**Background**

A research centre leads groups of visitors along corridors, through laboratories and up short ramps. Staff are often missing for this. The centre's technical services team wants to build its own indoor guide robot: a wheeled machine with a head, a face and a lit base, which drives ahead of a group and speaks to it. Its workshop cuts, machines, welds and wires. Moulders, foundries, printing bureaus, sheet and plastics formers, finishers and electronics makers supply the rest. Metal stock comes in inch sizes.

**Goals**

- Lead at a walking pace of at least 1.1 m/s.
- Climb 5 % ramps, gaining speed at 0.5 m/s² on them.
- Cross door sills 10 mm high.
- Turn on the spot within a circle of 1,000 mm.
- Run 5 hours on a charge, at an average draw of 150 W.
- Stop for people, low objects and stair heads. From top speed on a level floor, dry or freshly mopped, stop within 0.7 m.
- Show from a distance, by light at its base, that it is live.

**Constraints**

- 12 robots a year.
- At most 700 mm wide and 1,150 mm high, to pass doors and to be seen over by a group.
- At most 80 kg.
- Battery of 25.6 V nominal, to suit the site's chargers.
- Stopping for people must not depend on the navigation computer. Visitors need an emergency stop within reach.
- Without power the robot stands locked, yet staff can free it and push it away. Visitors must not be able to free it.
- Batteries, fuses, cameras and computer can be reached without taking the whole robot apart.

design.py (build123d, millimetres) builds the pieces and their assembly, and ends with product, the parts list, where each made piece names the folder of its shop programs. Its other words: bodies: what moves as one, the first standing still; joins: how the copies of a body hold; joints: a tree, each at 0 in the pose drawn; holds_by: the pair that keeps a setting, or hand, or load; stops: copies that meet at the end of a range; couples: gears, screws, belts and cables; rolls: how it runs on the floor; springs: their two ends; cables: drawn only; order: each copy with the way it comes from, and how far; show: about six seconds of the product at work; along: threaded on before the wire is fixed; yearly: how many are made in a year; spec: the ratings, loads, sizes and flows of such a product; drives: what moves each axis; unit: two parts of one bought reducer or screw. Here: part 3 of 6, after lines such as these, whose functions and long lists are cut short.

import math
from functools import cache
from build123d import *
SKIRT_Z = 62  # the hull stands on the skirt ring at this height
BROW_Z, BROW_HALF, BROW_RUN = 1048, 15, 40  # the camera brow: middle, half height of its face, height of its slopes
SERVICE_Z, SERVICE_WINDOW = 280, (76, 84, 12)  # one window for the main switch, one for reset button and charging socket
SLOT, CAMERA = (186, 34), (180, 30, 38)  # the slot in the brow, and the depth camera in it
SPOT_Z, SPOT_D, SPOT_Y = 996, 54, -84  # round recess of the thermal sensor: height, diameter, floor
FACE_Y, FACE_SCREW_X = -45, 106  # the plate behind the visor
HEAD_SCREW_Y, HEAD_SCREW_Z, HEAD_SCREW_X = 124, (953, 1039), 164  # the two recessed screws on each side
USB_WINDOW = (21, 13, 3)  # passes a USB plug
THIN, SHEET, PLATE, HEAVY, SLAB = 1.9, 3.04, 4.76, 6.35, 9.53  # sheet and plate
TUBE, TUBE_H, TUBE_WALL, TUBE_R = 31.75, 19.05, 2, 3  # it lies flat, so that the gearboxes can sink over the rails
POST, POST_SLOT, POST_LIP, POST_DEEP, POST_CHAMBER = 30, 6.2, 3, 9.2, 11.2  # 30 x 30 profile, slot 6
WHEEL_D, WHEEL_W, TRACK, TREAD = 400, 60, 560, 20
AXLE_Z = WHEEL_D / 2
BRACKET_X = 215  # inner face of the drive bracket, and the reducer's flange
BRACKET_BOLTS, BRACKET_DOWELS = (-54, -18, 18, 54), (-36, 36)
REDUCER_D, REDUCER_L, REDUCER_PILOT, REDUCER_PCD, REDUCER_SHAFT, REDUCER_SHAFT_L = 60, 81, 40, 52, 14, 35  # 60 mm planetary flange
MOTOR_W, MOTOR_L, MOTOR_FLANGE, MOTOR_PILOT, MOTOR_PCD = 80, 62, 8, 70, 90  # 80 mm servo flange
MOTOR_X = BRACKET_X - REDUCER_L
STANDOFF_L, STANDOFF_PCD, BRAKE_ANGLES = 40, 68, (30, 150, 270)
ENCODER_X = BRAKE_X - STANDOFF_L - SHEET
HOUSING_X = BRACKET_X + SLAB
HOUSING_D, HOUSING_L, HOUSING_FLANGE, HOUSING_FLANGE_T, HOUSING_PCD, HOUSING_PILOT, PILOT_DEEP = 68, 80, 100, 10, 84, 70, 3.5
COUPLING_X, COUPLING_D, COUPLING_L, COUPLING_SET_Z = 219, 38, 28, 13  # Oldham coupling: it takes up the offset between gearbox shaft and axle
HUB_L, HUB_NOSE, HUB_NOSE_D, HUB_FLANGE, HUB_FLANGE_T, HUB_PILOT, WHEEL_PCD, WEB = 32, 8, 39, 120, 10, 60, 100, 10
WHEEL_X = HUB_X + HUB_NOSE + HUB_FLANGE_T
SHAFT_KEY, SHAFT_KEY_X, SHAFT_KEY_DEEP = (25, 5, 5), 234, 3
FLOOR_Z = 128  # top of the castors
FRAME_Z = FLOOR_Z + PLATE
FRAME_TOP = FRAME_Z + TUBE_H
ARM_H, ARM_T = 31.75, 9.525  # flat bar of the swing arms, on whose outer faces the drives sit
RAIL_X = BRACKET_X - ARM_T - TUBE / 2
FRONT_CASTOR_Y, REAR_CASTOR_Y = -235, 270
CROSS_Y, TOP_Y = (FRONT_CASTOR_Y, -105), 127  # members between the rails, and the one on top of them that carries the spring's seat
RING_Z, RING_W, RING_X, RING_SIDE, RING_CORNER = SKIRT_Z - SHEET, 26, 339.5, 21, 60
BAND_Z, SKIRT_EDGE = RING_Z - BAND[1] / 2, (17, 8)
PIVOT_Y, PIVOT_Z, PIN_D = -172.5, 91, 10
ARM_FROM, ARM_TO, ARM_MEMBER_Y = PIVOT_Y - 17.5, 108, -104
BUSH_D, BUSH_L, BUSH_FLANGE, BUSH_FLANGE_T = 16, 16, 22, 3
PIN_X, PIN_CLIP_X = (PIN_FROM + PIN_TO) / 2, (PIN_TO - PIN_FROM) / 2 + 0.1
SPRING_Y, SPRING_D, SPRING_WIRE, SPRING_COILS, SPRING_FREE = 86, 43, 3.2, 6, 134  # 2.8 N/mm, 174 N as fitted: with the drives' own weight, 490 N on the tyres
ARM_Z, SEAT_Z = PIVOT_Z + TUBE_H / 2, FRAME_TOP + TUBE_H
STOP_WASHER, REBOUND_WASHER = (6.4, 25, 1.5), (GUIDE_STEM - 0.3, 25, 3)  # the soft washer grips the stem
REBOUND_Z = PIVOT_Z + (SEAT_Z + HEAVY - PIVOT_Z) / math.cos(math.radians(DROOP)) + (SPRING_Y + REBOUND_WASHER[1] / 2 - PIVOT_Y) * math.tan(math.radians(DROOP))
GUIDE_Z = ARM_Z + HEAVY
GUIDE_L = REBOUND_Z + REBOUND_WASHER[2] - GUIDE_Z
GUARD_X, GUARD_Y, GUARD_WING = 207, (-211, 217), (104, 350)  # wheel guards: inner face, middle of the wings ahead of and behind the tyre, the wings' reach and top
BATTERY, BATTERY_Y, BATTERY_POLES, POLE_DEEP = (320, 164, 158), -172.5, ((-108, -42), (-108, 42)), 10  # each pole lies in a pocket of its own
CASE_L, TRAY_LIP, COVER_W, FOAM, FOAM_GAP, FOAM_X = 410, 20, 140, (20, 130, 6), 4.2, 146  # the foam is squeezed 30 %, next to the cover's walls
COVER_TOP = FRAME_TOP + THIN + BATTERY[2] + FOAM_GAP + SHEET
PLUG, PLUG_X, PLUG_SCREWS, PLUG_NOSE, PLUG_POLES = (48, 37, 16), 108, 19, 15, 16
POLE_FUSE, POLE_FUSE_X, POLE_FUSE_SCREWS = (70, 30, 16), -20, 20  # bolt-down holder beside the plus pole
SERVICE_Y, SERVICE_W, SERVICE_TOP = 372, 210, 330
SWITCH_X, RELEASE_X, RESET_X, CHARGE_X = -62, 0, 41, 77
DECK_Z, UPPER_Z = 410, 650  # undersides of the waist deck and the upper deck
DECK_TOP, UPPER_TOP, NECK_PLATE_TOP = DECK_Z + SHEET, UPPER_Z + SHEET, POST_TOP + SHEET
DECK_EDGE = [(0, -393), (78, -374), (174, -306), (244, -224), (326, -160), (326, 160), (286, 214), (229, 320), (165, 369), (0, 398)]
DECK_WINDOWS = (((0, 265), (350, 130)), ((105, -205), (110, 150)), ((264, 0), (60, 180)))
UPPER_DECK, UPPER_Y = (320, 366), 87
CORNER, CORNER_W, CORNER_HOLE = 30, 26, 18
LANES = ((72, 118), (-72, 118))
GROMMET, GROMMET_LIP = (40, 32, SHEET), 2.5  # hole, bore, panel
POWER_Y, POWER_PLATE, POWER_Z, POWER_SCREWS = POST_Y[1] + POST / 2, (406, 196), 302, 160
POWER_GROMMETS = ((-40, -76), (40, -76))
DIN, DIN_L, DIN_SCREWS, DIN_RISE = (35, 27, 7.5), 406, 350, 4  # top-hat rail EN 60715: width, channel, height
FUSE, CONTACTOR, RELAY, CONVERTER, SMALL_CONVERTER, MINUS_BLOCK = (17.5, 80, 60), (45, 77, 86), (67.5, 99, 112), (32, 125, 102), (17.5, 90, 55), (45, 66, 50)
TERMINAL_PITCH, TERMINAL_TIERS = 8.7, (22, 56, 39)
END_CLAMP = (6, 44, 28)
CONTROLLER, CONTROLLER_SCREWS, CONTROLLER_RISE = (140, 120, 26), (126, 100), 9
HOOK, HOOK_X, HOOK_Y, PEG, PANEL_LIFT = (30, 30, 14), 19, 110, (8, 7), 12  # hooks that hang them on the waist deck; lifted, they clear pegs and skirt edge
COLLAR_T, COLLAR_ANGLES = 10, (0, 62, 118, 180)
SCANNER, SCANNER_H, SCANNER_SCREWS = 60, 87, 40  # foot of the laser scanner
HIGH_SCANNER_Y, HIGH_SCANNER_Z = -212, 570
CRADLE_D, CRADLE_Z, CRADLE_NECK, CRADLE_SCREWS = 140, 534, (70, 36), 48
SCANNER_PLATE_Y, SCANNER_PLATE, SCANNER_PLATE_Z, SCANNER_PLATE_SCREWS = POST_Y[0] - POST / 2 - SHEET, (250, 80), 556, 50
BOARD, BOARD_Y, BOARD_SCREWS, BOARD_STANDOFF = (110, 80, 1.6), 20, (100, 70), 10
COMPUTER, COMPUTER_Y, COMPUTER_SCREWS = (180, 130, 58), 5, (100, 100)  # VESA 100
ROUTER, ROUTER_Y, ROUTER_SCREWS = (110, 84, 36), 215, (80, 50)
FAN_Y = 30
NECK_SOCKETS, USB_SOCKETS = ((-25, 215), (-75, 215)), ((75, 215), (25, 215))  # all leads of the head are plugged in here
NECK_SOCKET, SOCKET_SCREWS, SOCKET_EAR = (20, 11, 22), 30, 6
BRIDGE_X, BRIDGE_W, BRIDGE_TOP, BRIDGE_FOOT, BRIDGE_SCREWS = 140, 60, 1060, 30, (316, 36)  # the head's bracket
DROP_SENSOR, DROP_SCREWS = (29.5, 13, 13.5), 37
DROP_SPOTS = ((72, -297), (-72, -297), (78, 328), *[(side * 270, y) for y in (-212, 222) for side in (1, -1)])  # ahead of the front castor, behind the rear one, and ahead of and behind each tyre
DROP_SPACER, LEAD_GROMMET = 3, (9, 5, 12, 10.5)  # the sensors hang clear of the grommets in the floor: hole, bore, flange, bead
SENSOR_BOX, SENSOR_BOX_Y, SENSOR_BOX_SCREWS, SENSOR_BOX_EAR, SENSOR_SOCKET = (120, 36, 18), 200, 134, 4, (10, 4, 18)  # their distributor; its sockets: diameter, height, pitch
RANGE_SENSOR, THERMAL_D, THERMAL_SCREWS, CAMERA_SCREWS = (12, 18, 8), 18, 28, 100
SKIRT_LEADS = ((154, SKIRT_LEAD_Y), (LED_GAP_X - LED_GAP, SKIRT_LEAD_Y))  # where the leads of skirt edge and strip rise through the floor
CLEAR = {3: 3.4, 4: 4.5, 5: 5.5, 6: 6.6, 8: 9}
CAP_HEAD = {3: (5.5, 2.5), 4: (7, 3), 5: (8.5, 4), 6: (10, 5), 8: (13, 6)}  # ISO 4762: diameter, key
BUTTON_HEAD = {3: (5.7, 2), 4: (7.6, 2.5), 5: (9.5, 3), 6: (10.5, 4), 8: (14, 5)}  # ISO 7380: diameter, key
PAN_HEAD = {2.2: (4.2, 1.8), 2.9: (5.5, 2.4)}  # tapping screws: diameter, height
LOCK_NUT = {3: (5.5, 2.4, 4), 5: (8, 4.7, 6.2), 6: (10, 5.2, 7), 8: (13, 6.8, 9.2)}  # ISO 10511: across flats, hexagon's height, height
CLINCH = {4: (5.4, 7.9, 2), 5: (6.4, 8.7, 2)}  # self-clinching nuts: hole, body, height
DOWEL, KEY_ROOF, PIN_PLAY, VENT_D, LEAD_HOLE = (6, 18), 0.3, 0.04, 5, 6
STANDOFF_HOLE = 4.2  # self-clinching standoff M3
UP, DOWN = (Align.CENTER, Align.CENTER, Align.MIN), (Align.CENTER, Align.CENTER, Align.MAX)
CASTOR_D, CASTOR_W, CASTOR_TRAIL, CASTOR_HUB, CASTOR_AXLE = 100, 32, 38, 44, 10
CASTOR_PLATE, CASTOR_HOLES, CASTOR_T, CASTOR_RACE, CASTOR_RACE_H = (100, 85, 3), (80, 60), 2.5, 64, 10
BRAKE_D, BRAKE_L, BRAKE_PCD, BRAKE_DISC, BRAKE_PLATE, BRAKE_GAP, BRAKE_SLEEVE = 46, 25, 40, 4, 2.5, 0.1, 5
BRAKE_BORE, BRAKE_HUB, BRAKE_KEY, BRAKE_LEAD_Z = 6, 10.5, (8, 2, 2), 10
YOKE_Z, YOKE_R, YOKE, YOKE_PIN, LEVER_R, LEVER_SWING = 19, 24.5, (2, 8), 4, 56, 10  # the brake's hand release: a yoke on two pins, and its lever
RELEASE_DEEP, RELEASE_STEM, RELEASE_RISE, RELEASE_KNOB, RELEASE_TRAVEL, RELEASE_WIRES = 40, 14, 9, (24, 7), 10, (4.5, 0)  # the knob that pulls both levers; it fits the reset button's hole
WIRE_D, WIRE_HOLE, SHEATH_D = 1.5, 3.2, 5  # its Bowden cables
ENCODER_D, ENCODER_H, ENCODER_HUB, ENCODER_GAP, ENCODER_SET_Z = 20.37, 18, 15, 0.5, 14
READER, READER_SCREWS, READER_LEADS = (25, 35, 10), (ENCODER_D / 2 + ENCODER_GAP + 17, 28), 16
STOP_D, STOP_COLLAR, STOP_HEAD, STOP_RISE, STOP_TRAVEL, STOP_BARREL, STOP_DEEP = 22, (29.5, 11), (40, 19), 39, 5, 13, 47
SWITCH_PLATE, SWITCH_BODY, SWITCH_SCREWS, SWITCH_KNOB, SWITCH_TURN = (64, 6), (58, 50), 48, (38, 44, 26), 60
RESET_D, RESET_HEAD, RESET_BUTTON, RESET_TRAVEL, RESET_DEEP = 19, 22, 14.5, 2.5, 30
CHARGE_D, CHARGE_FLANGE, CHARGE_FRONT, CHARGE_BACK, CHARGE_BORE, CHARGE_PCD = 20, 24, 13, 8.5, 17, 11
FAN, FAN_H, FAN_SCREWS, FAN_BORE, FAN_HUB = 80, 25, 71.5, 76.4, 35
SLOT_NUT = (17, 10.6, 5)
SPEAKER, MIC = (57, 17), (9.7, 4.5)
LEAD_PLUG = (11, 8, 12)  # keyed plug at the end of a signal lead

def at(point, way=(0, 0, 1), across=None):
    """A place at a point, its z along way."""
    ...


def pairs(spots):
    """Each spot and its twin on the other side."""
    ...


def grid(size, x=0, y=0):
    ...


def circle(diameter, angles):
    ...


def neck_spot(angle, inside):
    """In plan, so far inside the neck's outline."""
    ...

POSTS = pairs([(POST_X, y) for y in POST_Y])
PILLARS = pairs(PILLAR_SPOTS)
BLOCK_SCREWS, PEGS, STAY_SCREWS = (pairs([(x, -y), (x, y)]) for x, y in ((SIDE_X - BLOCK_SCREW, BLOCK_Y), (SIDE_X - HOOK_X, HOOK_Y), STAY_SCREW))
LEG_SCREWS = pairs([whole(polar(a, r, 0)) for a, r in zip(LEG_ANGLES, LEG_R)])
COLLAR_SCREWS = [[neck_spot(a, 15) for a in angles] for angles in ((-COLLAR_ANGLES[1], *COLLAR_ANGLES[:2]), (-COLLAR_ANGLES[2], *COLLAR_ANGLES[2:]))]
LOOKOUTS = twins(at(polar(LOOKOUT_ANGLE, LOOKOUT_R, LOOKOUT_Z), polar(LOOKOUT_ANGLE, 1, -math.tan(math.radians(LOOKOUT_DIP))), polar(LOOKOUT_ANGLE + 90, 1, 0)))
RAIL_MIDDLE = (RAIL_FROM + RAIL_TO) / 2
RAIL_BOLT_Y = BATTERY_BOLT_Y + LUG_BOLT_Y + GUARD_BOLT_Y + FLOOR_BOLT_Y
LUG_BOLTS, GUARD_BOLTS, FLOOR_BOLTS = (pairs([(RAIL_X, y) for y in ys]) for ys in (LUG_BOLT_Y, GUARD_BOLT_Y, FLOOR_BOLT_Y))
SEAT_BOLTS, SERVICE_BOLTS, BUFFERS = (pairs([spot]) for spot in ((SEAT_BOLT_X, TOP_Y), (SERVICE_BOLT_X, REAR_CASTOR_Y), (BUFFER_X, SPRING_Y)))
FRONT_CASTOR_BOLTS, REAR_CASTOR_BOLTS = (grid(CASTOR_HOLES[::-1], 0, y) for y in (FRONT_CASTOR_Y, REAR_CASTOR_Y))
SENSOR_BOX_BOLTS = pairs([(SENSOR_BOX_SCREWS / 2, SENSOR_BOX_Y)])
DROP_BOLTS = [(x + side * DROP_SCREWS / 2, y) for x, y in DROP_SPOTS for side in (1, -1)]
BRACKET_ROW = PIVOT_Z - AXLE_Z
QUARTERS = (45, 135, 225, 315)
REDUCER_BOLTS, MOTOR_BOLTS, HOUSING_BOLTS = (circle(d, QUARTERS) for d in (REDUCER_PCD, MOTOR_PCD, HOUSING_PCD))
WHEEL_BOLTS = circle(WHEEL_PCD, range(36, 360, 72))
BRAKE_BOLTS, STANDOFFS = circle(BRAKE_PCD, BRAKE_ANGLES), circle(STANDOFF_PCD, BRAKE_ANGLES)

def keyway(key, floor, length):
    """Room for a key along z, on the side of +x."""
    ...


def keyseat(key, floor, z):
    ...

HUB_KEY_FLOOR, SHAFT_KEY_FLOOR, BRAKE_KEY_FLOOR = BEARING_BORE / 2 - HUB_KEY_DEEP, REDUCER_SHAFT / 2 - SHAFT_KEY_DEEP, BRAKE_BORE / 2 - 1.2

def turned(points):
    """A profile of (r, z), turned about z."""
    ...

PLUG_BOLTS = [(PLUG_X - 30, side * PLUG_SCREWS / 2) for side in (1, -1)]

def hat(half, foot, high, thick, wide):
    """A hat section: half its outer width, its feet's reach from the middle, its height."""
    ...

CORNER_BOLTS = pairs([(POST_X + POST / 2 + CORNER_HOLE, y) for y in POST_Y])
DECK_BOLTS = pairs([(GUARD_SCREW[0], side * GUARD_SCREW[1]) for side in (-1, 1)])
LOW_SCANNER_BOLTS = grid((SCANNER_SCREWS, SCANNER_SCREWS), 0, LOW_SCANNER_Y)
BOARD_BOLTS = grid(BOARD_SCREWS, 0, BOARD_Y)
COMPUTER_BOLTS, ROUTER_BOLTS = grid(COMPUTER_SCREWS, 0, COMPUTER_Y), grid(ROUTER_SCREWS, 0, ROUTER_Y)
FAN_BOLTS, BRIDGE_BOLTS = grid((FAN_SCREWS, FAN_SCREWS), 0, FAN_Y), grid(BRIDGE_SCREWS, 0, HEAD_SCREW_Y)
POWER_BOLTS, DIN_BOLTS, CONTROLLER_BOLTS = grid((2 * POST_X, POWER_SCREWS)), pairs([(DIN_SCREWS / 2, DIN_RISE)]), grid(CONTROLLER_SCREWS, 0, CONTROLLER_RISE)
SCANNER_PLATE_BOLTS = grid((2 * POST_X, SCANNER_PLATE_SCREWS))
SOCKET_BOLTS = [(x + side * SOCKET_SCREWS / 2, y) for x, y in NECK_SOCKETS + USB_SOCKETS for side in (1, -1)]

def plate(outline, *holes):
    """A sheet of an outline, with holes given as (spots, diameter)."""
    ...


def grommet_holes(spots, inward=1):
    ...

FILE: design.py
def deck_outline():
    e, flip = DECK_EDGE, lambda p: (-p[0], p[1])
    with BuildSketch() as outline:
        with BuildLine():
            ThreePointArc(*e[1:4])
            Polyline(*e[3:7])
            ThreePointArc(*e[6:9])
            mirror(about=Plane.YZ)
            ThreePointArc(flip(e[1]), e[0], e[1])
            ThreePointArc(e[8], e[9], flip(e[8]))
        make_face()
    return outline.sketch


def make_waist_deck():
    with BuildSketch() as outline:
        add(deck_outline())
        for spot, size in DECK_WINDOWS:
            with Locations(*set(pairs([spot]))):
                RectangleRounded(*size, 20, mode=Mode.SUBTRACT)
        with Locations(*POSTS):
            RectangleRounded(POST + 1, POST + 1, 1, mode=Mode.SUBTRACT)
    return plate(outline.sketch, *grommet_holes(LANES), (CORNER_BOLTS + DECK_BOLTS, CLEAR[5]), (PEGS, PEG[0] + 0.5),
                 (LEG_SCREWS + STAY_SCREWS, CLINCH[5][0]), (LOW_SCANNER_BOLTS, CLEAR[3]), (BOARD_BOLTS, STANDOFF_HOLE))


def make_upper_deck():
    with BuildSketch() as outline:
        with Locations((0, UPPER_Y)):
            RectangleRounded(*UPPER_DECK, 12)
        with Locations(*POSTS):
            RectangleRounded(POST + 1, POST + 1, 1, mode=Mode.SUBTRACT)
        with Locations(*pairs([(122, 45)])):  # air passes here
            RectangleRounded(44, 150, 14, mode=Mode.SUBTRACT)
    return plate(outline.sketch, *grommet_holes(LANES), (CORNER_BOLTS, CLEAR[5]), (COMPUTER_BOLTS, CLEAR[4]), (ROUTER_BOLTS, CLEAR[3]))


def make_head_plate():
    half = [neck_spot(a, 0) for a in (31, COLLAR_ANGLES[1], 90, COLLAR_ANGLES[2], 149)]
    with BuildSketch() as outline:
        Polygon(neck_spot(0, 0), *half, neck_spot(180, 0), *[(-x, y) for x, y in half[::-1]], align=None)
        fillet(outline.vertices(), 60)
        with Locations(*NECK_SOCKETS, *USB_SOCKETS):
            RectangleRounded(*USB_WINDOW, mode=Mode.SUBTRACT)
    return plate(outline.sketch, *grommet_holes(LANES[1:]), (SOCKET_BOLTS, CLEAR[3]), (POSTS, CLEAR[6]), ([(0, FAN_Y)], FAN_BORE), (FAN_BOLTS, CLINCH[4][0]), (COLLAR_SCREWS[0] + COLLAR_SCREWS[1] + BRIDGE_BOLTS, CLINCH[5][0]))


def make_power_plate():
    return plate(RectangleRounded(*POWER_PLATE, 8), *grommet_holes(POWER_GROMMETS, -1), (POWER_BOLTS, CLEAR[5]), (DIN_BOLTS, CLINCH[5][0]), (CONTROLLER_BOLTS, CLINCH[4][0]))


def make_scanner_plate():
    with BuildSketch() as outline:
        RectangleRounded(*SCANNER_PLATE, 8)
        with Locations((0, -3)):
            RectangleRounded(30, 20, 6, mode=Mode.SUBTRACT)
    return plate(outline.sketch, (SCANNER_PLATE_BOLTS, CLEAR[5]), (pairs([(CRADLE_SCREWS / 2, 0)]), CLEAR[4]))


def make_head_bracket():
    with BuildPart() as bracket:
        add(hat(BRIDGE_X - 0.1, BRIDGE_X + BRIDGE_FOOT, BRIDGE_TOP - NECK_PLATE_TOP, SHEET, BRIDGE_W))
        with Locations(*grid(BRIDGE_SCREWS)):
            Hole(CLEAR[5] / 2)
        with Locations(*[at((0, 0, z - NECK_PLATE_TOP), (1, 0, 0)) for z in HEAD_SCREW_Z]):
            Hole(CLINCH[4][0] / 2)
    return bracket.part


def make_interface_board():
    with BuildPart() as board:
        Box(*BOARD, align=UP)
        with Locations(*grid(BOARD_SCREWS)):
            Hole(1.6)
    return board.part


# ---------------------------------------------------------------- Standard fasteners
def shank(d, length):
    return turned([(0, -length), (0.4 * d, -length), (d / 2, 0.1 * d - length), (d / 2, 0), (0, 0)])


def key_socket(key, top, deep):
    with BuildPart() as socket:
        with BuildSketch(Plane.XY.offset(top)):
            RegularPolygon(key / 2, 6, major_radius=False)
        extrude(amount=-deep)
    return socket.part


@cache
def make_cap_screw(d, length):
    head, key = CAP_HEAD[d]
    with BuildPart() as screw:
        Cylinder(head / 2, d, align=UP)
        chamfer(screw.edges().group_by(Axis.Z)[-1], 0.1 * d)
        add(shank(d, length))
        add(key_socket(key, d, 0.55 * d), mode=Mode.SUBTRACT)
    return screw.part


@cache
def make_button_screw(d, length):
    (head, key), high = BUTTON_HEAD[d], 0.55 * d
    with BuildPart() as screw:
        with BuildSketch(Plane.XZ):
            with BuildLine():
                Polyline((0.7 * key, high), (0, high), (0, 0), (head / 2, 0), (head / 2, 0.15 * high))
                RadiusArc((0.7 * key, high), (head / 2, 0.15 * high), 0.6 * head)
            make_face()
        revolve(axis=Axis.Z)
        add(shank(d, length))
        add(key_socket(key, high, 0.6 * high), mode=Mode.SUBTRACT)
    return screw.part


def make_tapping_screw(d, length):
    head, high = PAN_HEAD[d]
    with BuildPart() as screw:
        Cylinder(head / 2, high, align=UP)
        fillet(screw.edges().group_by(Axis.Z)[-1], 0.5 * high)
        add(shank(d, length))
        with Locations((0, 0, high)):
            for turn in (0, 90):
                Box(0.5 * head, 0.12 * head, high, rotation=(0, 0, turn), mode=Mode.SUBTRACT)
    return screw.part


def make_set_screw(d, length):
    with BuildPart() as screw:
        add(shank(d, length))
        add(key_socket(d / 2, 0, d / 2), mode=Mode.SUBTRACT)
    return screw.part


@cache
def make_lock_nut(d):
    flats, hexagon, high = LOCK_NUT[d]
    with BuildPart() as nut:
        add(key_socket(flats, hexagon, hexagon))
        with Locations((0, 0, hexagon)):
            Cone(0.47 * flats, 0.4 * flats, high - hexagon, align=UP)
        Hole(d / 2)
    return nut.part


@cache
def make_clinch_nut(d):
    hole, body, high = CLINCH[d]
    return turned([(d / 2, -0.9), (hole / 2, -0.9), (hole / 2, 0), (body / 2, 0), (body / 2, high), (d / 2, high)])


@cache
def make_insert(d, length):
    return turned([(d / 2, -length), (d / 2 + 0.5, -length), (d / 2 + 0.5, 0), (d / 2, 0)])


def make_dowel(d, length):
    with BuildPart() as dowel:
        Cylinder(d / 2, length, align=UP)
        chamfer(dowel.edges().filter_by(GeomType.CIRCLE), 0.1 * d)
    return dowel.part


def make_key(length, wide, high):
    with BuildPart() as key:
        with BuildSketch():
            SlotOverall(length, wide)
        extrude(amount=high)
    return key.part

def make_standoff():
    with BuildPart() as standoff:
        with BuildSketch():
            RegularPolygon(2.75, 6, major_radius=False, rotation=30)
        extrude(amount=STANDOFF_L)
        add(shank(3, 6))
        with Locations((0, 0, STANDOFF_L)):
            Hole(1.5, 7)
    return standoff.part


def make_slot_nut():
    long, wide, high = SLOT_NUT
    half = [(wide / 2 - 1.8, -high), (wide / 2, 1.8 - high), (wide / 2, 0), (2.95, 0), (2.95, 0.9)]
    with BuildPart() as nut:
        with BuildSketch(Plane.YZ.offset(-6)):
            Polygon(*half, *[(-y, z) for y, z in half[::-1]], align=None)
        extrude(amount=long)
        with Locations((long - 8.1, 0, 0.3 - high)):  # sprung ball
            Sphere(1.5)
        Hole(2.5)
    return nut.part


def make_circlip(groove, width, lug, gap, thick, way):
    """DIN 471 on a shaft (way = 1), DIN 472 in a bore (way = -1)."""
    radii = sorted((groove / 2, groove / 2 + way * 0.8 * width))
    ears = circle(groove + way * lug, [270 + side * math.degrees(math.asin((gap + lug) / (groove + way * lug))) for side in (1, -1)])
    with BuildPart() as clip:
        with BuildSketch():
            Circle(radii[1])
            Circle(radii[0], mode=Mode.SUBTRACT)
            Rectangle(gap + lug, groove, align=(Align.CENTER, Align.MAX), mode=Mode.SUBTRACT)
            with Locations(*ears):
                Circle(0.48 * lug)
                Circle(0.2 * lug, mode=Mode.SUBTRACT)  # for the pliers
        extrude(amount=thick)
    return clip.part


def make_bush():
    outside = BUSH_D / 2
    return turned([(PIN_D / 2, BUSH_FLANGE_T), (PIN_D / 2, BUSH_FLANGE_T - BUSH_L), (outside - 0.4, BUSH_FLANGE_T - BUSH_L), (outside, BUSH_FLANGE_T - BUSH_L + 0.4), (outside, 0), (BUSH_FLANGE / 2, 0), (BUSH_FLANGE / 2, BUSH_FLANGE_T)])


@cache
def make_floor_grommet():
    """Pushed in from above, until its tapered bead springs out under the plate."""
    hole, bore, flange, bead = (d / 2 for d in LEAD_GROMMET)
    return turned([(bore, 2), (bore, -PLATE - 2), (hole - 0.3, -PLATE - 2), (bead, -PLATE), (hole, -PLATE), (hole, 0), (flange, 0), (flange, 2)])


def make_grommet(hole, bore, panel):
    lip = hole / 2 + GROMMET_LIP
    with BuildPart() as grommet:
        add(turned([(bore / 2, 2), (bore / 2, -panel - 2), (lip, -panel - 2), (lip, -panel), (hole / 2, -panel), (hole / 2, 0), (lip, 0), (lip, 2)]))
        fillet(grommet.edges().group_by(Axis.Z)[0] + grommet.edges().group_by(Axis.Z)[-1], 0.8)
    return grommet.part


# ---------------------------------------------------------------- Bought drive parts
def make_reducer_case():
    """The output flange lies on z = 0."""
    with BuildPart() as case:
        Cylinder(REDUCER_D / 2, REDUCER_L, align=DOWN)
        Cylinder(REDUCER_PILOT / 2, 3, align=UP)
        with BuildSketch(Plane.XY.offset(-REDUCER_L)):
            RectangleRounded(MOTOR_W, MOTOR_W, 10)
        extrude(amount=18)
        add(turned([(0, -REDUCER_L), (MOTOR_PILOT / 2 + 0.02, -REDUCER_L), (MOTOR_PILOT / 2 + 0.02, 4 - REDUCER_L), (10, 4 - REDUCER_L), (10, 4.9 - REDUCER_L), (14, 4.9 - REDUCER_L), (14, -48), (24, -48), (24, -16), (8.6, -16), (8.6, 3), (0, 3)]), mode=Mode.SUBTRACT)
        with Locations(*REDUCER_BOLTS):
            Hole(2.5, 12)  # M5
        with Locations(*[at((x, y, -REDUCER_L), (0, 0, -1)) for x, y in MOTOR_BOLTS]):
            Hole(2.5, 14)  # M5
    return case.part


def make_reducer_output():
    """Planet carrier and output shaft."""
    r = REDUCER_SHAFT / 2
    with BuildPart() as output:
        add(turned([(0, -30), (5.2, -30), (5.2, -47.8), (23.5, -47.8), (23.5, -16.1), (8.5, -16.1), (8.5, 3), (r, 3), (r, REDUCER_SHAFT_L - 0.5), (r - 0.5, REDUCER_SHAFT_L), (0, REDUCER_SHAFT_L)]))
        add(keyseat(SHAFT_KEY, SHAFT_KEY_FLOOR, SHAFT_KEY_X - BRACKET_X), mode=Mode.SUBTRACT)
    return output.part


def make_reducer_input():
    """Keyed hub and sun gear."""
    with BuildPart() as hub:
        add(turned([(REDUCER_SHAFT / 2, 5 - REDUCER_L), (13.9, 5 - REDUCER_L), (13.9, -48.2), (5, -48.2), (5, -30.2), (0, -30.2), (0, 30 - REDUCER_L), (REDUCER_SHAFT / 2, 30 - REDUCER_L)]))
        with Locations((0, 0, -REDUCER_L)):
            add(keyway(SHAFT_KEY, SHAFT_KEY_FLOOR, 30), mode=Mode.SUBTRACT)
    return hub.part


def make_motor_case():
    """The flange lies on z = 0; the leads leave at the top."""
    with BuildPart() as case:
        with BuildSketch():
            RectangleRounded(MOTOR_W, MOTOR_W, 10)
        extrude(amount=-MOTOR_L)
        with BuildSketch(Plane.XY.offset(-MOTOR_FLANGE)):  # room for the screws
            with PolarLocations(MOTOR_PCD / 2 + 6, 4, 45):
                SlotOverall(24, 12)
        extrude(amount=-MOTOR_L, mode=Mode.SUBTRACT)
        Cylinder(MOTOR_PILOT / 2, 3, align=UP)
        with Locations(at((0, MOTOR_W / 2, -MOTOR_L / 2), (0, 1, 0))):
            Cylinder(8, 12, align=UP)
        add(turned([(0, -MOTOR_L), (BRAKE_BORE / 2 + 0.1, -MOTOR_L), (BRAKE_BORE / 2 + 0.1, 12 - MOTOR_L), (20.5, 12 - MOTOR_L), (20.5, -10), (7.1, -10), (7.1, 3), (0, 3)]), mode=Mode.SUBTRACT)
        with Locations(*MOTOR_BOLTS):
            Hole(CLEAR[5] / 2)
        with Locations(*[at((x, y, -MOTOR_L), (0, 0, -1)) for x, y in BRAKE_BOLTS + STANDOFFS]):
            Hole(1.5, 8)  # M3
    return case.part


def make_motor_rotor():
    tail, r = ENCODER_X - ENCODER_H - 1 - MOTOR_X, BRAKE_BORE / 2
    with BuildPart() as rotor:
        add(turned([(0, tail), (r - 0.5, tail), (r, tail + 0.5), (r, 12.1 - MOTOR_L), (20, 12.1 - MOTOR_L), (20, -10.1), (7, -10.1), (7, 29.5), (6.5, 30), (0, 30)]))
        add(keyseat((20, *SHAFT_KEY[1:]), SHAFT_KEY_FLOOR, 17))  # with its key
        add(keyseat(BRAKE_KEY, BRAKE_KEY_FLOOR, -MOTOR_L - BRAKE_KEY[0] / 2 - 0.2), mode=Mode.SUBTRACT)
    return rotor.part


BRAKE_SLEEVES = [(x, -y) for x, y in BRAKE_BOLTS]


def make_brake_body():
    """Its face lies on z = 0; the leads leave at -y."""
    low = BRAKE_DISC + BRAKE_PLATE + BRAKE_GAP
    with BuildPart() as body:
        with Locations((0, 0, low)):
            Cylinder(BRAKE_D / 2, BRAKE_L - low, align=UP)
        chamfer(body.edges().group_by(Axis.Z)[-1], 0.6)
        with Locations(*BRAKE_SLEEVES):
            Cylinder(BRAKE_SLEEVE / 2, low, align=UP)
            Hole(1.6)
        with Locations((0, 0, BRAKE_L)):
            CounterBoreHole(BRAKE_HUB / 2 + 0.5, 0.36 * BRAKE_PCD, 0.8)
        with Locations(*[at((0, side * (BRAKE_D / 2 - 1), YOKE_Z), (0, side, 0)) for side in (1, -1)]):
            Cylinder(YOKE_PIN / 2, 5, align=UP)
    return body.part


def make_brake_lever():
    """Pulled away from the motor, it draws the armature off the disc."""
    thick, wide = YOKE
    with BuildPart() as lever:
        with BuildSketch(Plane.XY.offset(YOKE_Z)):
            Circle(YOKE_R + thick)
            split(bisect_by=Plane.YZ.offset(-YOKE_PIN))
        extrude(amount=wide / 2, both=True)
        with BuildSketch(Plane.XY.offset(YOKE_Z)):
            SlotCenterPoint((LEVER_R / 2, 0), (LEVER_R, 0), wide)
        extrude(amount=thick / 2, both=True)
        Hole(YOKE_R)
        with Locations((LEVER_R, 0)):
            Hole(WIRE_D / 2 + 0.25)
        with Locations(at((0, 0, YOKE_Z), (0, 1, 0))):
            Hole(YOKE_PIN / 2 + 0.05)
    return lever.part


def make_brake_plate():
    with BuildPart() as armature:
        with Locations((0, 0, BRAKE_DISC)):
            Cylinder(BRAKE_D / 2 - 0.5, BRAKE_PLATE, align=UP)
        Hole(BRAKE_HUB / 2 + 0.5)
        with Locations(*BRAKE_SLEEVES):
            Hole(BRAKE_SLEEVE / 2 + 0.2)
    return armature.part


def make_brake_rotor():
    with BuildPart() as rotor:
        Cylinder((BRAKE_PCD - BRAKE_SLEEVE) / 2 - 1, BRAKE_DISC, align=UP)
        Cylinder(BRAKE_HUB / 2, BRAKE_KEY[0], align=UP)
        Hole(BRAKE_BORE / 2)
        with Locations(Rot(0, 0, 90)):
            add(keyway(BRAKE_KEY, BRAKE_KEY_FLOOR, BRAKE_KEY[0]), mode=Mode.SUBTRACT)
    return rotor.part


def make_encoder_reader():
    face = ENCODER_D / 2 + ENCODER_GAP
    with BuildPart() as reader:
        with Locations((face, 0, 0)):
            Box(*READER, align=(Align.MIN, Align.CENTER, Align.MIN))
        fillet(reader.edges().filter_by(Axis.Z), 1.5)
        with Locations(*[(READER_SCREWS[0], side * READER_SCREWS[1] / 2, READER[2]) for side in (1, -1)]):
            CounterBoreHole(CLEAR[3] / 2, 2.9, 3.2)
        with Locations(*[at((face + READER[0], side * READER_LEADS / 2, READER[2] / 2), (1, 0, 0)) for side in (1, -1)]):
            Cylinder(3.5, 4, align=UP)
    return reader.part


def make_encoder_ring():
    with BuildPart() as ring:
        Cylinder(ENCODER_D / 2, READER[2], align=UP)
        Cylinder(ENCODER_HUB / 2, ENCODER_H, align=UP)
        chamfer(ring.edges().group_by(Axis.Z)[-1], 0.5)
        Hole(BRAKE_BORE / 2)
        with Locations(*[at((0, 0, ENCODER_SET_Z), way) for way in ((1, 0, 0), (0, 1, 0))]):
            Cylinder(1.5, ENCODER_HUB, align=UP, mode=Mode.SUBTRACT)  # M3
    return ring.part


def make_wheel_centre():
    """Dished; its seat on the hub lies on z = 0."""
    rim, middle = AXLE_Z - TREAD, TRACK / 2 - WHEEL_X
    low, high = middle - WHEEL_W / 2, middle + WHEEL_W / 2
    with BuildPart() as centre:
        add(turned([(HUB_PILOT / 2, 0), (64, 0), (rim - 5, middle - 3), (rim - 4, low), (rim, low), (rim, high), (rim - 4, high), (rim - 5, middle + 3), (66, WEB), (HUB_PILOT / 2, WEB)]))
        with Locations(*WHEEL_BOLTS):
            Hole(CLEAR[8] / 2)
        with PolarLocations(122, 5):
            Hole(40)
    return centre.part


def make_tyre():
    with BuildPart() as tyre:
        Cylinder(AXLE_Z, WHEEL_W)
        fillet(tyre.edges().filter_by(GeomType.CIRCLE), 12)
        Hole(AXLE_Z - TREAD)
    return tyre.part


def make_castor_plate():
    """Its top lies on z = 0; the wheel trails at -x."""
    thick, crown = CASTOR_PLATE[2], CASTOR_PLATE[2] + CASTOR_RACE_H + CASTOR_T + 0.2
    with BuildPart() as top:
        Box(*CASTOR_PLATE, align=DOWN)
        fillet(top.edges().filter_by(Axis.Z), 7.5)
        with Locations(*grid(CASTOR_HOLES)):
            Hole(CLEAR[8] / 2)
        add(turned([(0, -crown - 3), (6, -crown - 3), (9, -crown), (6, -crown), (6, -thick - 4.5), (0.46 * CASTOR_RACE, -thick - 4.5), (0.36 * CASTOR_RACE, -thick), (0, -thick)]))  # race and king pin
    return top.part


def make_castor_fork():
    top, axle = -CASTOR_PLATE[2] - CASTOR_RACE_H, (-CASTOR_TRAIL, CASTOR_D / 2 - FLOOR_Z)
    with BuildPart() as fork:
        with BuildSketch(Plane.YZ):
            with Locations((0, top - FLOOR_Z)):
                RectangleRounded(CASTOR_HUB + 2 * CASTOR_T, 2 * FLOOR_Z, 2.5 * CASTOR_T)
                RectangleRounded(CASTOR_HUB, 2 * FLOOR_Z - 2 * CASTOR_T, 1.5 * CASTOR_T, mode=Mode.SUBTRACT)
        extrude(amount=CASTOR_D, both=True)
        with BuildSketch(Plane.XZ):
            Polygon((CASTOR_RACE / 2, top + 1), (-CASTOR_RACE / 2, top + 1), (axle[0] - 13, axle[1]), (axle[0] + 10, axle[1] - 8), (CASTOR_RACE / 2, top - 10), align=None)
            with Locations(axle):
                Circle(13.5)
        extrude(amount=CASTOR_D, both=True, mode=Mode.INTERSECT)
        with Locations((0, 0, top)):
            Cone(CASTOR_RACE / 2 - 1, 0.46 * CASTOR_RACE, 5.4, align=UP)
            Cylinder(6.1, 3 * CASTOR_RACE_H, mode=Mode.SUBTRACT)
        with Locations(at((axle[0], 0, axle[1]), (0, 1, 0)), at((axle[0], 0, axle[1]), (0, -1, 0))):  # axle bolt and nut
            Cylinder(CASTOR_AXLE / 2, CASTOR_HUB / 2 + CASTOR_T + 8, align=UP)
            add(key_socket(16, CASTOR_HUB / 2 + CASTOR_T + 6.5, 6.5))
    return fork.part


CASTOR_AXIS = at((-CASTOR_TRAIL, 0, CASTOR_D / 2 - FLOOR_Z), (0, 1, 0))


def make_castor_wheel():
    with BuildPart() as wheel:
        with Locations(CASTOR_AXIS):
            Cylinder(CASTOR_D / 2, CASTOR_W)
            fillet(wheel.edges().filter_by(GeomType.CIRCLE), 5)
            with Locations((0, 0, CASTOR_W / 2), (0, 0, -CASTOR_W / 2)):
                Cylinder(0.38 * CASTOR_D, 2, mode=Mode.SUBTRACT)
                Cylinder(0.33 * CASTOR_D, 0.6 * CASTOR_W, mode=Mode.SUBTRACT)
            Cylinder(11, CASTOR_HUB - 0.4)
            Hole(CASTOR_AXLE / 2 + 0.1)
    return wheel.part


# ---------------------------------------------------------------- Bought electrics
def block(size, corner):
    with BuildPart() as box:
        Box(*size, align=UP)
        fillet(box.edges().filter_by(Axis.Z), corner)
    return box.part


def row(count, pitch, y, z):
    """Sockets side by side along x, on the face at y."""
    return [at((pitch * (k - (count - 1) / 2), y, z), (0, math.copysign(1, y), 0), (1, 0, 0)) for k in range(count)]


def din_terminals(size):
    """The upper and the lower screw terminals of a unit; the safety relay has three tiers of each."""
    count = max(int(size[0] / TERMINAL_PITCH), 2)
    return [[terminal for z in (TERMINAL_TIERS if size == RELAY else TERMINAL_TIERS[:1]) for terminal in row(count, TERMINAL_PITCH, side * size[1] / 2, z)] for side in (1, -1)]


CONTROLLER_TERMINALS, CONTROLLER_PORTS = row(4, 30, -CONTROLLER[1] / 2, 14), row(5, 20, CONTROLLER[1] / 2, 14)
COMPUTER_PORTS, ROUTER_PORTS = row(8, 18, COMPUTER[1] / 2, 22) + row(1, 0, COMPUTER[1] / 2, 36), row(4, 20, -ROUTER[1] / 2, 16)
RELAY_PORTS = [Pos(x, 16, RELAY[2]) for x in (-20, 0, 20)]  # on its face: both encoders, and Ethernet
SENSOR_PORTS = [Pos(SENSOR_SOCKET[2] * (2.5 - k), side * SENSOR_SOCKET[2] / 2, SENSOR_BOX[2]) for side in (-1, 1) for k in range(6)]


def make_battery():
    with BuildPart() as battery:
        add(block(BATTERY, 5))
        with Locations(*[(x, y, BATTERY[2]) for x, y in BATTERY_POLES]):
            Box(44, 44, POLE_DEEP + 6, align=DOWN, mode=Mode.SUBTRACT)
        with Locations(*[(x, y, BATTERY[2] - POLE_DEEP) for x, y in BATTERY_POLES]):
            Cylinder(6, 6, align=DOWN)
    return battery.part


def make_foam_pad():
    with BuildPart() as pad:
        Box(*FOAM, align=UP)
    return pad.part


def make_battery_fuse():
    with BuildPart() as holder:
        add(block(POLE_FUSE, 5))
        with GridLocations(0, POLE_FUSE_SCREWS, 1, 2):
            Hole(CLEAR[3] / 2)
    return holder.part


def make_battery_socket():
    """The half on the battery's cover; its mouth lies at x = 0."""
    with BuildPart() as half:
        Box(*PLUG, align=(Align.MAX, Align.CENTER, Align.MIN))
        with Locations((0, 0, PLUG[2] / 2)):
            Box(2 * PLUG_NOSE, PLUG[1] - 6, PLUG[2] - 6, mode=Mode.SUBTRACT)
        with Locations(*[(x - PLUG_X, y) for x, y in PLUG_BOLTS]):
            Hole(CLEAR[3] / 2)
    return half.part


def make_battery_plug():
    with BuildPart() as half:
        Box(PLUG[0] - PLUG_NOSE, *PLUG[1:], align=(Align.MIN, Align.CENTER, Align.MIN))
        with Locations((0, 0, PLUG[2] / 2)):
            Box(2 * PLUG_NOSE, PLUG[1] - 6, PLUG[2] - 6)
    return half.part


def make_din_rail():
    wide, channel, high = DIN
    half = [(channel / 2, 0), (channel / 2, high - 1), (wide / 2, high - 1), (wide / 2, high), (channel / 2 - 1, high), (channel / 2 - 1, 1)]
    with BuildPart() as rail:
        with BuildSketch(Plane.YZ):
            Polygon(*half, *[(-y, z) for y, z in half[::-1]], align=None)
        extrude(amount=DIN_L / 2, both=True)
        with Locations(*pairs([(DIN_SCREWS / 2, 0)])):
            Hole(CLEAR[5] / 2)
    return rail.part


def din_housing(size):
    """A housing for the top-hat rail, whose face lies on z = 0."""
    wide, high, deep = size
    with BuildPart() as housing:
        with BuildSketch(Plane.YZ):
            half = [(DIN[0] / 2, 0), (DIN[0] / 2, -1), (DIN[0] / 2 - 1.5, -1), (DIN[0] / 2 - 1.5, -3.5), (high / 2, -3.5), (high / 2, 0.7 * deep), (0.3 * high, 0.7 * deep), (0.3 * high, deep)]
            Polygon(*half, *[(-y, z) for y, z in half[::-1]], align=None)
        extrude(amount=wide / 2, both=True)
    return housing.part


def make_end_clamp():
    with BuildPart() as clamp:
        add(din_housing(END_CLAMP))
        with Locations((0, 0, END_CLAMP[2])):  # its screw
            Hole(2, 6)
    return clamp.part


@cache
def make_din_unit(size):
    with BuildPart() as unit:
        add(din_housing(size))
        for terminals in din_terminals(size):
            with Locations(*terminals):
                Cylinder(3.6, 2, align=UP)
            with Locations(*[(t.position.X, (0.8, 0.67, 0.93)[TERMINAL_TIERS.index(round(t.position.Z))] * t.position.Y, 0.7 * size[2]) for t in terminals]):  # their screws
                Hole(2.5, 6)
        if size == RELAY:
            with Locations(*RELAY_PORTS):
                Box(*LEAD_PLUG, align=UP)
    return unit.part


def make_sensor_box():
    with BuildPart() as box:
        with BuildSketch():
            SlotCenterToCenter(SENSOR_BOX_SCREWS, 12)
        extrude(amount=SENSOR_BOX_EAR)
        add(block(SENSOR_BOX, 4))
        with Locations(*SENSOR_PORTS):
            Cylinder(SENSOR_SOCKET[0] / 2, SENSOR_SOCKET[1], align=UP)
        with GridLocations(SENSOR_BOX_SCREWS, 0, 2, 1):
            Hole(CLEAR[4] / 2)
    return box.part


def make_controller():
    with BuildPart() as controller:
        add(block((*CONTROLLER[:2], 3), 5))
        Box(CONTROLLER[0] - 30, *CONTROLLER[1:], align=UP)
        with Locations(*grid(CONTROLLER_SCREWS)):
            Hole(CLEAR[4] / 2)
        with Locations(*CONTROLLER_TERMINALS):
            Box(14, 14, 4, align=UP)
        with Locations(*CONTROLLER_PORTS):
            Box(*LEAD_PLUG[:2], 4, align=UP)
    return controller.part


def make_computer():
    with BuildPart() as computer:
        add(block(COMPUTER, 6))
        with Locations((0, 0, COMPUTER[2])):
            with GridLocations(10, 0, 16, 1):  # cooling fins
                Box(6, COMPUTER[1], 14, align=DOWN, mode=Mode.SUBTRACT)
        with Locations(*COMPUTER_PORTS):
            Box(*LEAD_PLUG, align=UP)
        with Locations(*[at((x, y, 0), (0, 0, -1)) for x, y in grid(COMPUTER_SCREWS)]):
            Hole(2, 8)  # M4
    return computer.part


def make_router():
    with BuildPart() as router:
        add(block(ROUTER, 6))
        with Locations(*pairs([(40, 28, ROUTER[2])])):  # aerials
            Cone(5, 3.5, 90, align=UP)
        with Locations(*ROUTER_PORTS):
            Box(*LEAD_PLUG, align=UP)
        with Locations(*[at((x, y, 0), (0, 0, -1)) for x, y in grid(ROUTER_SCREWS)]):
            Hole(1.5, 7)  # M3
    return router.part


def make_scanner_body():
    """Foot, motor housing and the conical window."""
    with BuildPart() as body:
        add(block((SCANNER, SCANNER, 42), 7))
        fillet(body.edges().group_by(Axis.Z)[-1], 2)
        with BuildSketch(Plane.XY.offset(10)):  # seam above its base plate
            Rectangle(SCANNER + 2, SCANNER + 2)
            RectangleRounded(SCANNER - 1.2, SCANNER - 1.2, 6.4, mode=Mode.SUBTRACT)
        extrude(amount=0.8, mode=Mode.SUBTRACT)
        with BuildSketch(Plane.XZ.offset(SCANNER / 2)):  # window of its lamps
            with Locations((0, 29)):
                RectangleRounded(18, 12, 2)
        extrude(amount=-0.8, mode=Mode.SUBTRACT)
        add(turned([(0, 42), (28, 42), (28, 50), (24, 50), (27, SCANNER_H - 12), (26, SCANNER_H - 12), (26, SCANNER_H - 1), (25, SCANNER_H), (0, SCANNER_H)]))
        with Locations(*[at((x, y, 0), (0, 0, -1)) for x, y in grid((SCANNER_SCREWS, SCANNER_SCREWS))]):
            Hole(1.5, 9)  # M3
    return body.part


def make_scanner_cap():
    """The ring that holds the window's top."""
    with BuildPart() as cap:
        with Locations((0, 0, SCANNER_H - 12)):
            Cylinder(28.5, 11, align=UP)
            fillet(cap.edges().group_by(Axis.Z)[-1], 2)
            Hole(26)
    return cap.part


def make_depth_camera():
    """Its back lies on z = 0."""
    with BuildPart() as camera:
        with BuildSketch():
            SlotOverall(*CAMERA[:2])
        extrude(amount=CAMERA[2])
        fillet(camera.edges().group_by(Axis.Z)[-1], 2)
        for x, d in ((-50, 16), (-8, 11), (24, 13)):  # projector, colour and infrared lenses
            with Locations((x, 0, CAMERA[2])):
                CounterSinkHole(d / 2 - 1.5, d / 2, 3, 90)
        with Locations(*[at((x, 0, 0), (0, 0, -1)) for x, in pairs([(CAMERA_SCREWS / 2,)])]):
            Hole(1.5, 7)  # M3
    return camera.part


def make_thermal_sensor():
    long = FACE_Y - SPOT_Y
    with BuildPart() as sensor:
        with BuildSketch():
            SlotOverall(THERMAL_SCREWS + 10, THERMAL_D + 2)
        extrude(amount=7)
        Cylinder(THERMAL_D / 2, long + 1, align=UP)
        with Locations((0, 0, long + 1)):
            CounterSinkHole(4, 6, 3, 90)
        with Locations(*pairs([(THERMAL_SCREWS / 2, 0)])):
            Hole(1.5)  # M3
    return sensor.part


def make_range_sensor():
    with BuildPart() as sensor:
        Box(*RANGE_SENSOR, align=UP)
        with Locations((0, 3, RANGE_SENSOR[2]), (0, -3, RANGE_SENSOR[2])):
            Hole(2, 1)
    return sensor.part


def make_drop_sensor():
    with BuildPart() as sensor:
        with BuildSketch():
            SlotCenterToCenter(DROP_SCREWS, 7.5)
        extrude(amount=1.5)
        Box(*DROP_SENSOR, align=UP)
        with Locations(*pairs([(9, 0, DROP_SENSOR[2])])):
            Hole(3.5, 1)
        with Locations(*pairs([(DROP_SCREWS / 2, 0)])):
            Hole(1.6)
    return sensor.part


def make_panel_socket(mouth):
    """Screwed by its ears under a plate, whose underside lies on z = 0."""
    with BuildPart() as socket:
        with BuildSketch():
            SlotCenterToCenter(SOCKET_SCREWS, NECK_SOCKET[1])
        extrude(amount=-SOCKET_EAR)
        Box(*NECK_SOCKET, align=DOWN)
        Box(*mouth, align=DOWN, mode=Mode.SUBTRACT)
        with GridLocations(SOCKET_SCREWS, 0, 2, 1):
            Hole(1.5)  # M3
    return socket.part


def make_lead_plug(body, nose):
    with BuildPart() as plug:
        add(block(body, 2))
        Box(*nose, align=DOWN)
    return plug.part


def make_speaker():
    """Its rim lies on z = 0."""
    r, deep = SPEAKER[0] / 2, SPEAKER[1]
    return turned([(0, -deep), (13, -deep), (13, -9), (r - 3, -2.5), (r, -2.5), (r, 0), (r - 3.5, 0), (8, -6), (0, -4.5)])


def make_microphone():
    with BuildPart() as capsule:
        Cylinder(MIC[0] / 2, MIC[1], align=DOWN)
    return capsule.part


def make_fan_frame():
    with BuildPart() as frame:
        with BuildSketch(Plane.XY, Plane.XY.offset(FAN_H - 4)):
            RectangleRounded(FAN, FAN, 3.5)
        extrude(amount=4)
        Cylinder(FAN / 2 - 0.2, FAN_H, align=UP)
        Hole(FAN_BORE / 2)
        Cylinder(FAN_HUB / 2, 3, align=UP)
        for turn in (0, 90):
            Box(FAN - 2, 4, 3, rotation=(0, 0, turn), align=UP)
        with Locations(*grid((FAN_SCREWS, FAN_SCREWS))):
            Cylinder(4, FAN_H, align=UP)
            Hole(2.15)
    return frame.part


def make_fan_rotor():
    with BuildPart() as rotor:
        with PolarLocations(FAN_BORE / 4 + 7, 7):
            with Locations(Location((0, 0, FAN_H / 2 + 1.5), (50, 0, 0))):
                Box(FAN_BORE / 2 - 12, 20, 1.2)
        Cylinder(FAN_BORE / 2 - 1, FAN_H, align=UP, mode=Mode.INTERSECT)
        with Locations((0, 0, 3.1)):
            Cylinder(FAN_HUB / 2, FAN_H - 3.6, align=UP)
    return rotor.part


def make_stop_body():
    with BuildPart() as body:
        Cylinder(STOP_COLLAR[0] / 2, STOP_COLLAR[1], align=UP)
        fillet(body.edges().group_by(Axis.Z)[-1], 1.2)
        Cylinder(STOP_D / 2, STOP_BARREL, align=DOWN)
        with Locations((0, 0, STOP_COLLAR[1])):
            Hole(9.1, STOP_TRAVEL + 1)
    return body.part


def make_stop_head():
    with BuildPart() as head:
        with Locations((0, 0, STOP_RISE)):
            Cylinder(STOP_HEAD[0] / 2, STOP_HEAD[1], align=DOWN)
            fillet(head.edges().group_by(Axis.Z)[-1], 9.5)
            fillet(head.edges().group_by(Axis.Z)[0], 1.5)
            Cylinder(9, STOP_RISE - STOP_COLLAR[1] + 0.8, align=DOWN)
    return head.part


def make_stop_contacts():
    with BuildPart() as contacts:
        with Locations((0, 0, -STOP_BARREL)):
            Box(STOP_COLLAR[0], STOP_COLLAR[0], 6, align=DOWN)
        with Locations(*pairs([(5, 0, -STOP_BARREL - 6)])):
            Box(9.7, 38, STOP_DEEP - STOP_BARREL - 6, align=DOWN)
        with Locations(*[at((x, y, -STOP_DEEP), (0, 0, -1)) for x, y in grid((10, 28))]):
            Hole(3, 2)
    return contacts.part


def make_stop_nut():
    with BuildPart() as nut:
        with Locations((0, 0, -2)):
            Cylinder(14.5, 6, align=DOWN)
            with PolarLocations(14.5, 12):
                Cylinder(1.45, 6, align=DOWN, mode=Mode.SUBTRACT)
        Hole(STOP_D / 2)
    return nut.part


def make_panel_nut(d, flats, top, high):
    with BuildPart() as nut:
        add(key_socket(flats, top, high))
        Hole(d / 2)
    return nut.part


def make_switch_plate():
    wide, thick = SWITCH_PLATE
    with BuildPart() as front:
        add(block((wide, wide, thick), 3))
        with Locations((0, 0, thick)):
            CounterBoreHole(5, SWITCH_KNOB[0] / 2 + 0.5, 1.5)
            with Locations(*grid((SWITCH_SCREWS, SWITCH_SCREWS))):
                CounterBoreHole(2.1, 4.1, 2.5)
            with PolarLocations(22, 2, 90, -2 * SWITCH_TURN):  # marks for off and on
                Box(3, 1, 0.8, mode=Mode.SUBTRACT)
    return front.part


SWITCH_TERMINALS = [at((side * SWITCH_BODY[0] / 2, y, z - SHEET), (side, 0, 0)) for side in (1, -1) for y, z in ((14, -28), (-14, -28), (14, -41))]


def make_switch_body():
    wide, deep = SWITCH_BODY
    with BuildPart() as body:
        with Locations((0, 0, -SHEET - deep)):
            add(block((wide, wide, deep), 4))
        with Locations((0, 0, -SHEET)):
            Hole(4, 6.5)
            with Locations(*grid((SWITCH_SCREWS, SWITCH_SCREWS))):
                Hole(2, 12)  # M4
        with Locations(*SWITCH_TERMINALS):
            Cylinder(4.5, 2, align=UP)
    return body.part


def make_switch_knob():
    disc, long, high = SWITCH_KNOB
    with BuildPart() as knob:
        with Locations((0, 0, SWITCH_PLATE[1] - 1.4)):
            Cylinder(disc / 2, 4.6, align=UP)
            Cylinder(3.9, 13.5, align=DOWN)
        with BuildSketch(Plane.XY.offset(SWITCH_PLATE[1] + 3)):
            SlotOverall(long, 10, rotation=90)
        extrude(amount=high - 3, taper=3)
    return knob.part


def make_reset_body():
    with BuildPart() as body:
        Cylinder(RESET_HEAD / 2, 2, align=UP)
        chamfer(body.edges().group_by(Axis.Z)[-1], 0.8)
        Cylinder(RESET_D / 2, 16, align=DOWN)
        Cylinder(RESET_D / 2 - 1, RESET_DEEP, align=DOWN)
        with Locations(*pairs([(4.75, 0, -RESET_DEEP)])):
            Box(0.5, 2.8, 7, align=DOWN)
        with Locations((0, 0, 2)):
            Hole(RESET_BUTTON / 2 + 0.1, 2.5 + RESET_TRAVEL)
    return body.part


def make_reset_button():
    with BuildPart() as button:
        with Locations((0, 0, -0.5)):
            Cylinder(RESET_BUTTON / 2, 2.8, align=UP)
    return button.part


def make_release_body():
    with BuildPart() as body:
        Cylinder(RESET_HEAD / 2, 2, align=UP)
        Cylinder(RESET_D / 2, 16, align=DOWN)
        Cylinder(RESET_D / 2 - 1, RELEASE_DEEP, align=DOWN)
        with Locations((0, 0, 2)):
            Hole(RELEASE_STEM / 2 + 0.1, RELEASE_DEEP - 1)
        with Locations(*pairs([RELEASE_WIRES])):
            Hole(WIRE_HOLE / 2)
    return body.part


def make_release_knob():
    wide, high = RELEASE_KNOB
    with BuildPart() as knob:
        with Locations((0, 0, RELEASE_RISE)):
            Cylinder(wide / 2, high, align=UP)
            fillet(knob.edges().filter_by(GeomType.CIRCLE), 3)
            Cylinder(RELEASE_STEM / 2, RELEASE_DEEP + RELEASE_RISE - 3, align=DOWN)
            Cylinder(5, high + 2, align=UP)  # the lock's button
    return knob.part


def make_charge_socket():
    """The back of the panel lies on z = 0; its female contacts lie deep in the insulator."""
    with BuildPart() as socket:
        Cylinder(CHARGE_D / 2, CHARGE_FRONT, align=UP)
        Cylinder(CHARGE_FLANGE / 2, 2.5, align=DOWN)
        Cylinder(CHARGE_D / 2, CHARGE_BACK, align=DOWN)
        with BuildSketch(Plane.XY.offset(1)):
            Circle(CHARGE_BORE / 2)
            Circle(CHARGE_BORE / 2 - 1, mode=Mode.SUBTRACT)
            with Locations(*circle(CHARGE_PCD, QUARTERS)):
                Circle(1.1)
        extrude(amount=CHARGE_FRONT, mode=Mode.SUBTRACT)
        with Locations(*[(x, y, -CHARGE_BACK) for x, y in circle(CHARGE_PCD, QUARTERS)]):
            Cylinder(1, 5, align=DOWN)
    return socket.part


# ---------------------------------------------------------------- Where each copy stands
HERE = [Location()]
SIDES = [at((0, 0, AXLE_Z), (side, 0, 0), (0, side, 0)) for side in (1, -1)]  # left drive, right drive
FLIP = Rot(180, 0, 0)
KEY_UP = at((0, 0, 0), (1, 0, 0), (0, 0, 1))
CASTORS = [Location((0, y, FLOOR_Z), (0, 0, -90)) for y in (FRONT_CASTOR_Y, REAR_CASTOR_Y)]
POWER = at((0, POWER_Y, POWER_Z), (0, 1, 0), (-1, 0, 0))
RAIL_FACE = POWER * Pos(0, DIN_RISE, SHEET + DIN[2])
SERVICE = {x: at((x, SERVICE_Y, SERVICE_Z), (0, 1, 0), (-1, 0, 0)) for x in (SWITCH_X, RELEASE_X, RESET_X, CHARGE_X)}
SCANNER_WALL = at((0, SCANNER_PLATE_Y + SHEET, SCANNER_PLATE_Z), (0, -1, 0), (1, 0, 0))
FACE = at((0, FACE_Y, BROW_Z), (0, -1, 0), (1, 0, 0))
CRADLE = Pos(0, HIGH_SCANNER_Y, HIGH_SCANNER_Z)
COVER = Pos(0, BATTERY_Y, COVER_TOP)
CORNERS = [at((x + math.copysign(POST / 2, x), y, z), (0, 0, -1), (x, 0, 0)) for z in (DECK_Z, UPPER_Z) for x, y in POSTS]
# Where a screw enters a post's slot, z pointing out of it and x along it; and the thickness that the screw holds
SLOTS = [(corner * at((0, 0, CORNER_HOLE), (1, 0, 0), (0, 0, 1)), THIN) for corner in CORNERS]
SLOTS += [(wall * at((x, y, 0), across=(0, 1, 0)), SHEET) for wall, spots in ((POWER, POWER_BOLTS), (SCANNER_WALL, SCANNER_PLATE_BOLTS)) for x, y in spots]
SIDE_SCREWS = [at((side * HEAD_SCREW_X, HEAD_SCREW_Y, z), (side, 0, 0)) for side in (1, -1) for z in HEAD_SCREW_Z]
BLOCKS, HOOKS = ([at((x, y, z), across=(x, 0, 0)) for x, y in spots] for spots, z in ((BLOCK_SCREWS, SKIRT_Z), (PEGS, DECK_TOP)))


def above(spots, z, on=Location()):
    return [on * Pos(x, y, z) for x, y in spots]


def below(spots, z, on=Location()):
    return [on * Pos(x, y, z) * FLIP for x, y in spots]


def on_axle(x, spots=((0, 0),), turn=Location()):
    return [side * Pos(a, b, x) * turn for side in SIDES for a, b in spots]


READER_TURN = Rot(0, 0, 90) * FLIP
PLACES = {
    # Frame
    "Side rail": [Location((x, RAIL_MIDDLE, FRAME_Z + TUBE_H / 2), (0, 0, 90)) for x in (RAIL_X, -RAIL_X)],
    "Cross member": [Pos(0, y, FRAME_Z + TUBE_H / 2) for y in CROSS_Y],
    "Rear member": [Pos(0, REAR_CASTOR_Y, FRAME_Z + TUBE_H / 2)],
    "Top member": [Pos(0, TOP_Y, FRAME_TOP + TUBE_H / 2)],

    "Crush sleeve": above([(x, y) for x in (RAIL_X, -RAIL_X) for y in RAIL_BOLT_Y] + SERVICE_BOLTS, FRAME_Z) + above(SEAT_BOLTS, FRAME_TOP) + [Pos(0, SPRING_Y, ARM_Z - TUBE_H)],
    "Floor plate": [Pos(0, 0, FLOOR_Z)],
    "Floor grommet": above(DROP_SPOTS + SKIRT_LEADS, FRAME_Z),
    "Floor bolt": above(FLOOR_BOLTS, FRAME_TOP),
    "Floor nut": below(FLOOR_BOLTS, FLOOR_Z),
    "Left wheel guard": [SIDES[0] * Pos(0, -AXLE_Z, GUARD_X)],
    "Right wheel guard": [SIDES[1] * Pos(0, -AXLE_Z, GUARD_X)],
    "Guard bolt": above(GUARD_BOLTS, FRAME_TOP + THIN),
    "Guard nut": below(GUARD_BOLTS, FLOOR_Z),
    "Pillar": above(PILLARS, SKIRT_Z),
    "Pillar screw": above(PILLARS, FRAME_Z),
    "Skirt ring": [Pos(0, 0, RING_Z)],
    "Skirt band": [Location((0, 0, BAND_Z), (0, turn, 0)) for turn in (0, 180)],
    "Ring screw": below(PILLARS, RING_Z),
    "Drop sensor": below(DROP_SPOTS, FLOOR_Z - DROP_SPACER) + LOOKOUTS,
    "Drop sensor spacer": below(DROP_BOLTS, FLOOR_Z),
    "Drop sensor screw": below(DROP_BOLTS, FLOOR_Z - DROP_SPACER - 1.5),
    "Sensor box": [Pos(0, SENSOR_BOX_Y, FRAME_Z)],
    "Sensor box screw": above(SENSOR_BOX_BOLTS, FRAME_Z + SENSOR_BOX_EAR),
    "Lookout screw": [screw for seat in LOOKOUTS for screw in below(pairs([(DROP_SCREWS / 2, 0)]), 0, seat)],
    # Castors and swing arm
    "Castor plate": CASTORS,
    "Castor fork": CASTORS,
    "Castor wheel": CASTORS,
    "Castor screw": above(FRONT_CASTOR_BOLTS + REAR_CASTOR_BOLTS, FRAME_Z),
    "Castor nut": below(FRONT_CASTOR_BOLTS + REAR_CASTOR_BOLTS, FLOOR_Z - CASTOR_PLATE[2]),
    "Swing arm": [at((x, 0, PIVOT_Z), (1, 0, 0), (0, 1, 0)) for x in (BRACKET_X - ARM_T, -BRACKET_X)],
    "Front arm member": [Pos(0, ARM_MEMBER_Y, PIVOT_Z)],
    "Rear arm member": [Pos(0, SPRING_Y, PIVOT_Z)],
    "Pivot bush": [at((side * (BRACKET_X - ARM_T), PIVOT_Y, PIVOT_Z), (-side, 0, 0)) for side in (1, -1)],
    "Pivot lug": below(pairs([(RAIL_X, PIVOT_Y)]), FLOOR_Z),
    "Lug screw": above(LUG_BOLTS, FRAME_TOP),
    "Pivot pin": [at((x, PIVOT_Y, PIVOT_Z), (x, 0, 0)) for x in (PIN_X, -PIN_X)],
    "Pin circlip": [at((x + side * (PIN_CLIP_X + 0.05), PIVOT_Y, PIVOT_Z), (side, 0, 0), (0, -side, 0)) for x in (PIN_X, -PIN_X) for side in (1, -1)],
    "Spring spigot": [Pos(0, SPRING_Y, ARM_Z)],
    "Spring guide": [Pos(0, SPRING_Y, GUIDE_Z)],
    "Guide screw": below([(0, SPRING_Y)], ARM_Z - TUBE_H),
    "Arm spring": [Pos(0, SPRING_Y, ARM_Z)],
    "Spring seat": [Pos(0, 0, SEAT_Z)],
    "Seat bolt": above(SEAT_BOLTS, SEAT_Z + HEAVY),
    "Seat nut": below(SEAT_BOLTS, FRAME_TOP),
    "Bump buffer": above(BUFFERS, FLOOR_Z),
    "Buffer screw": above(BUFFERS, FRAME_Z),
    "Rebound washer": [Pos(0, SPRING_Y, REBOUND_Z)],
    "Stop washer": [Pos(0, SPRING_Y, GUIDE_Z + GUIDE_L)],
    "Stop screw": [Pos(0, SPRING_Y, GUIDE_Z + GUIDE_L + STOP_WASHER[2])],
    # Drives
    "Drive bracket": on_axle(BRACKET_X),
    "Bracket dowel": on_axle(HOUSING_X - DOWEL[1] - 0.5, [(x, BRACKET_ROW) for x in BRACKET_DOWELS]),
    "Bracket screw": on_axle(HOUSING_X, [(x, BRACKET_ROW) for x in BRACKET_BOLTS]),
    "Reducer case": on_axle(BRACKET_X),
    "Reducer output": on_axle(BRACKET_X),
    "Reducer input": on_axle(BRACKET_X),
    "Reducer screw": on_axle(HOUSING_X - PILOT_DEEP, REDUCER_BOLTS),
    "Reducer key": on_axle(SHAFT_KEY_X, [(SHAFT_KEY_FLOOR, 0)], KEY_UP),
    "Coupling hub": on_axle(COUPLING_X),
    "Coupling set screw": on_axle(COUPLING_X + COUPLING_SET_Z, [(-REDUCER_SHAFT / 2 - 12, 0)], Rot(0, -90, 0)),
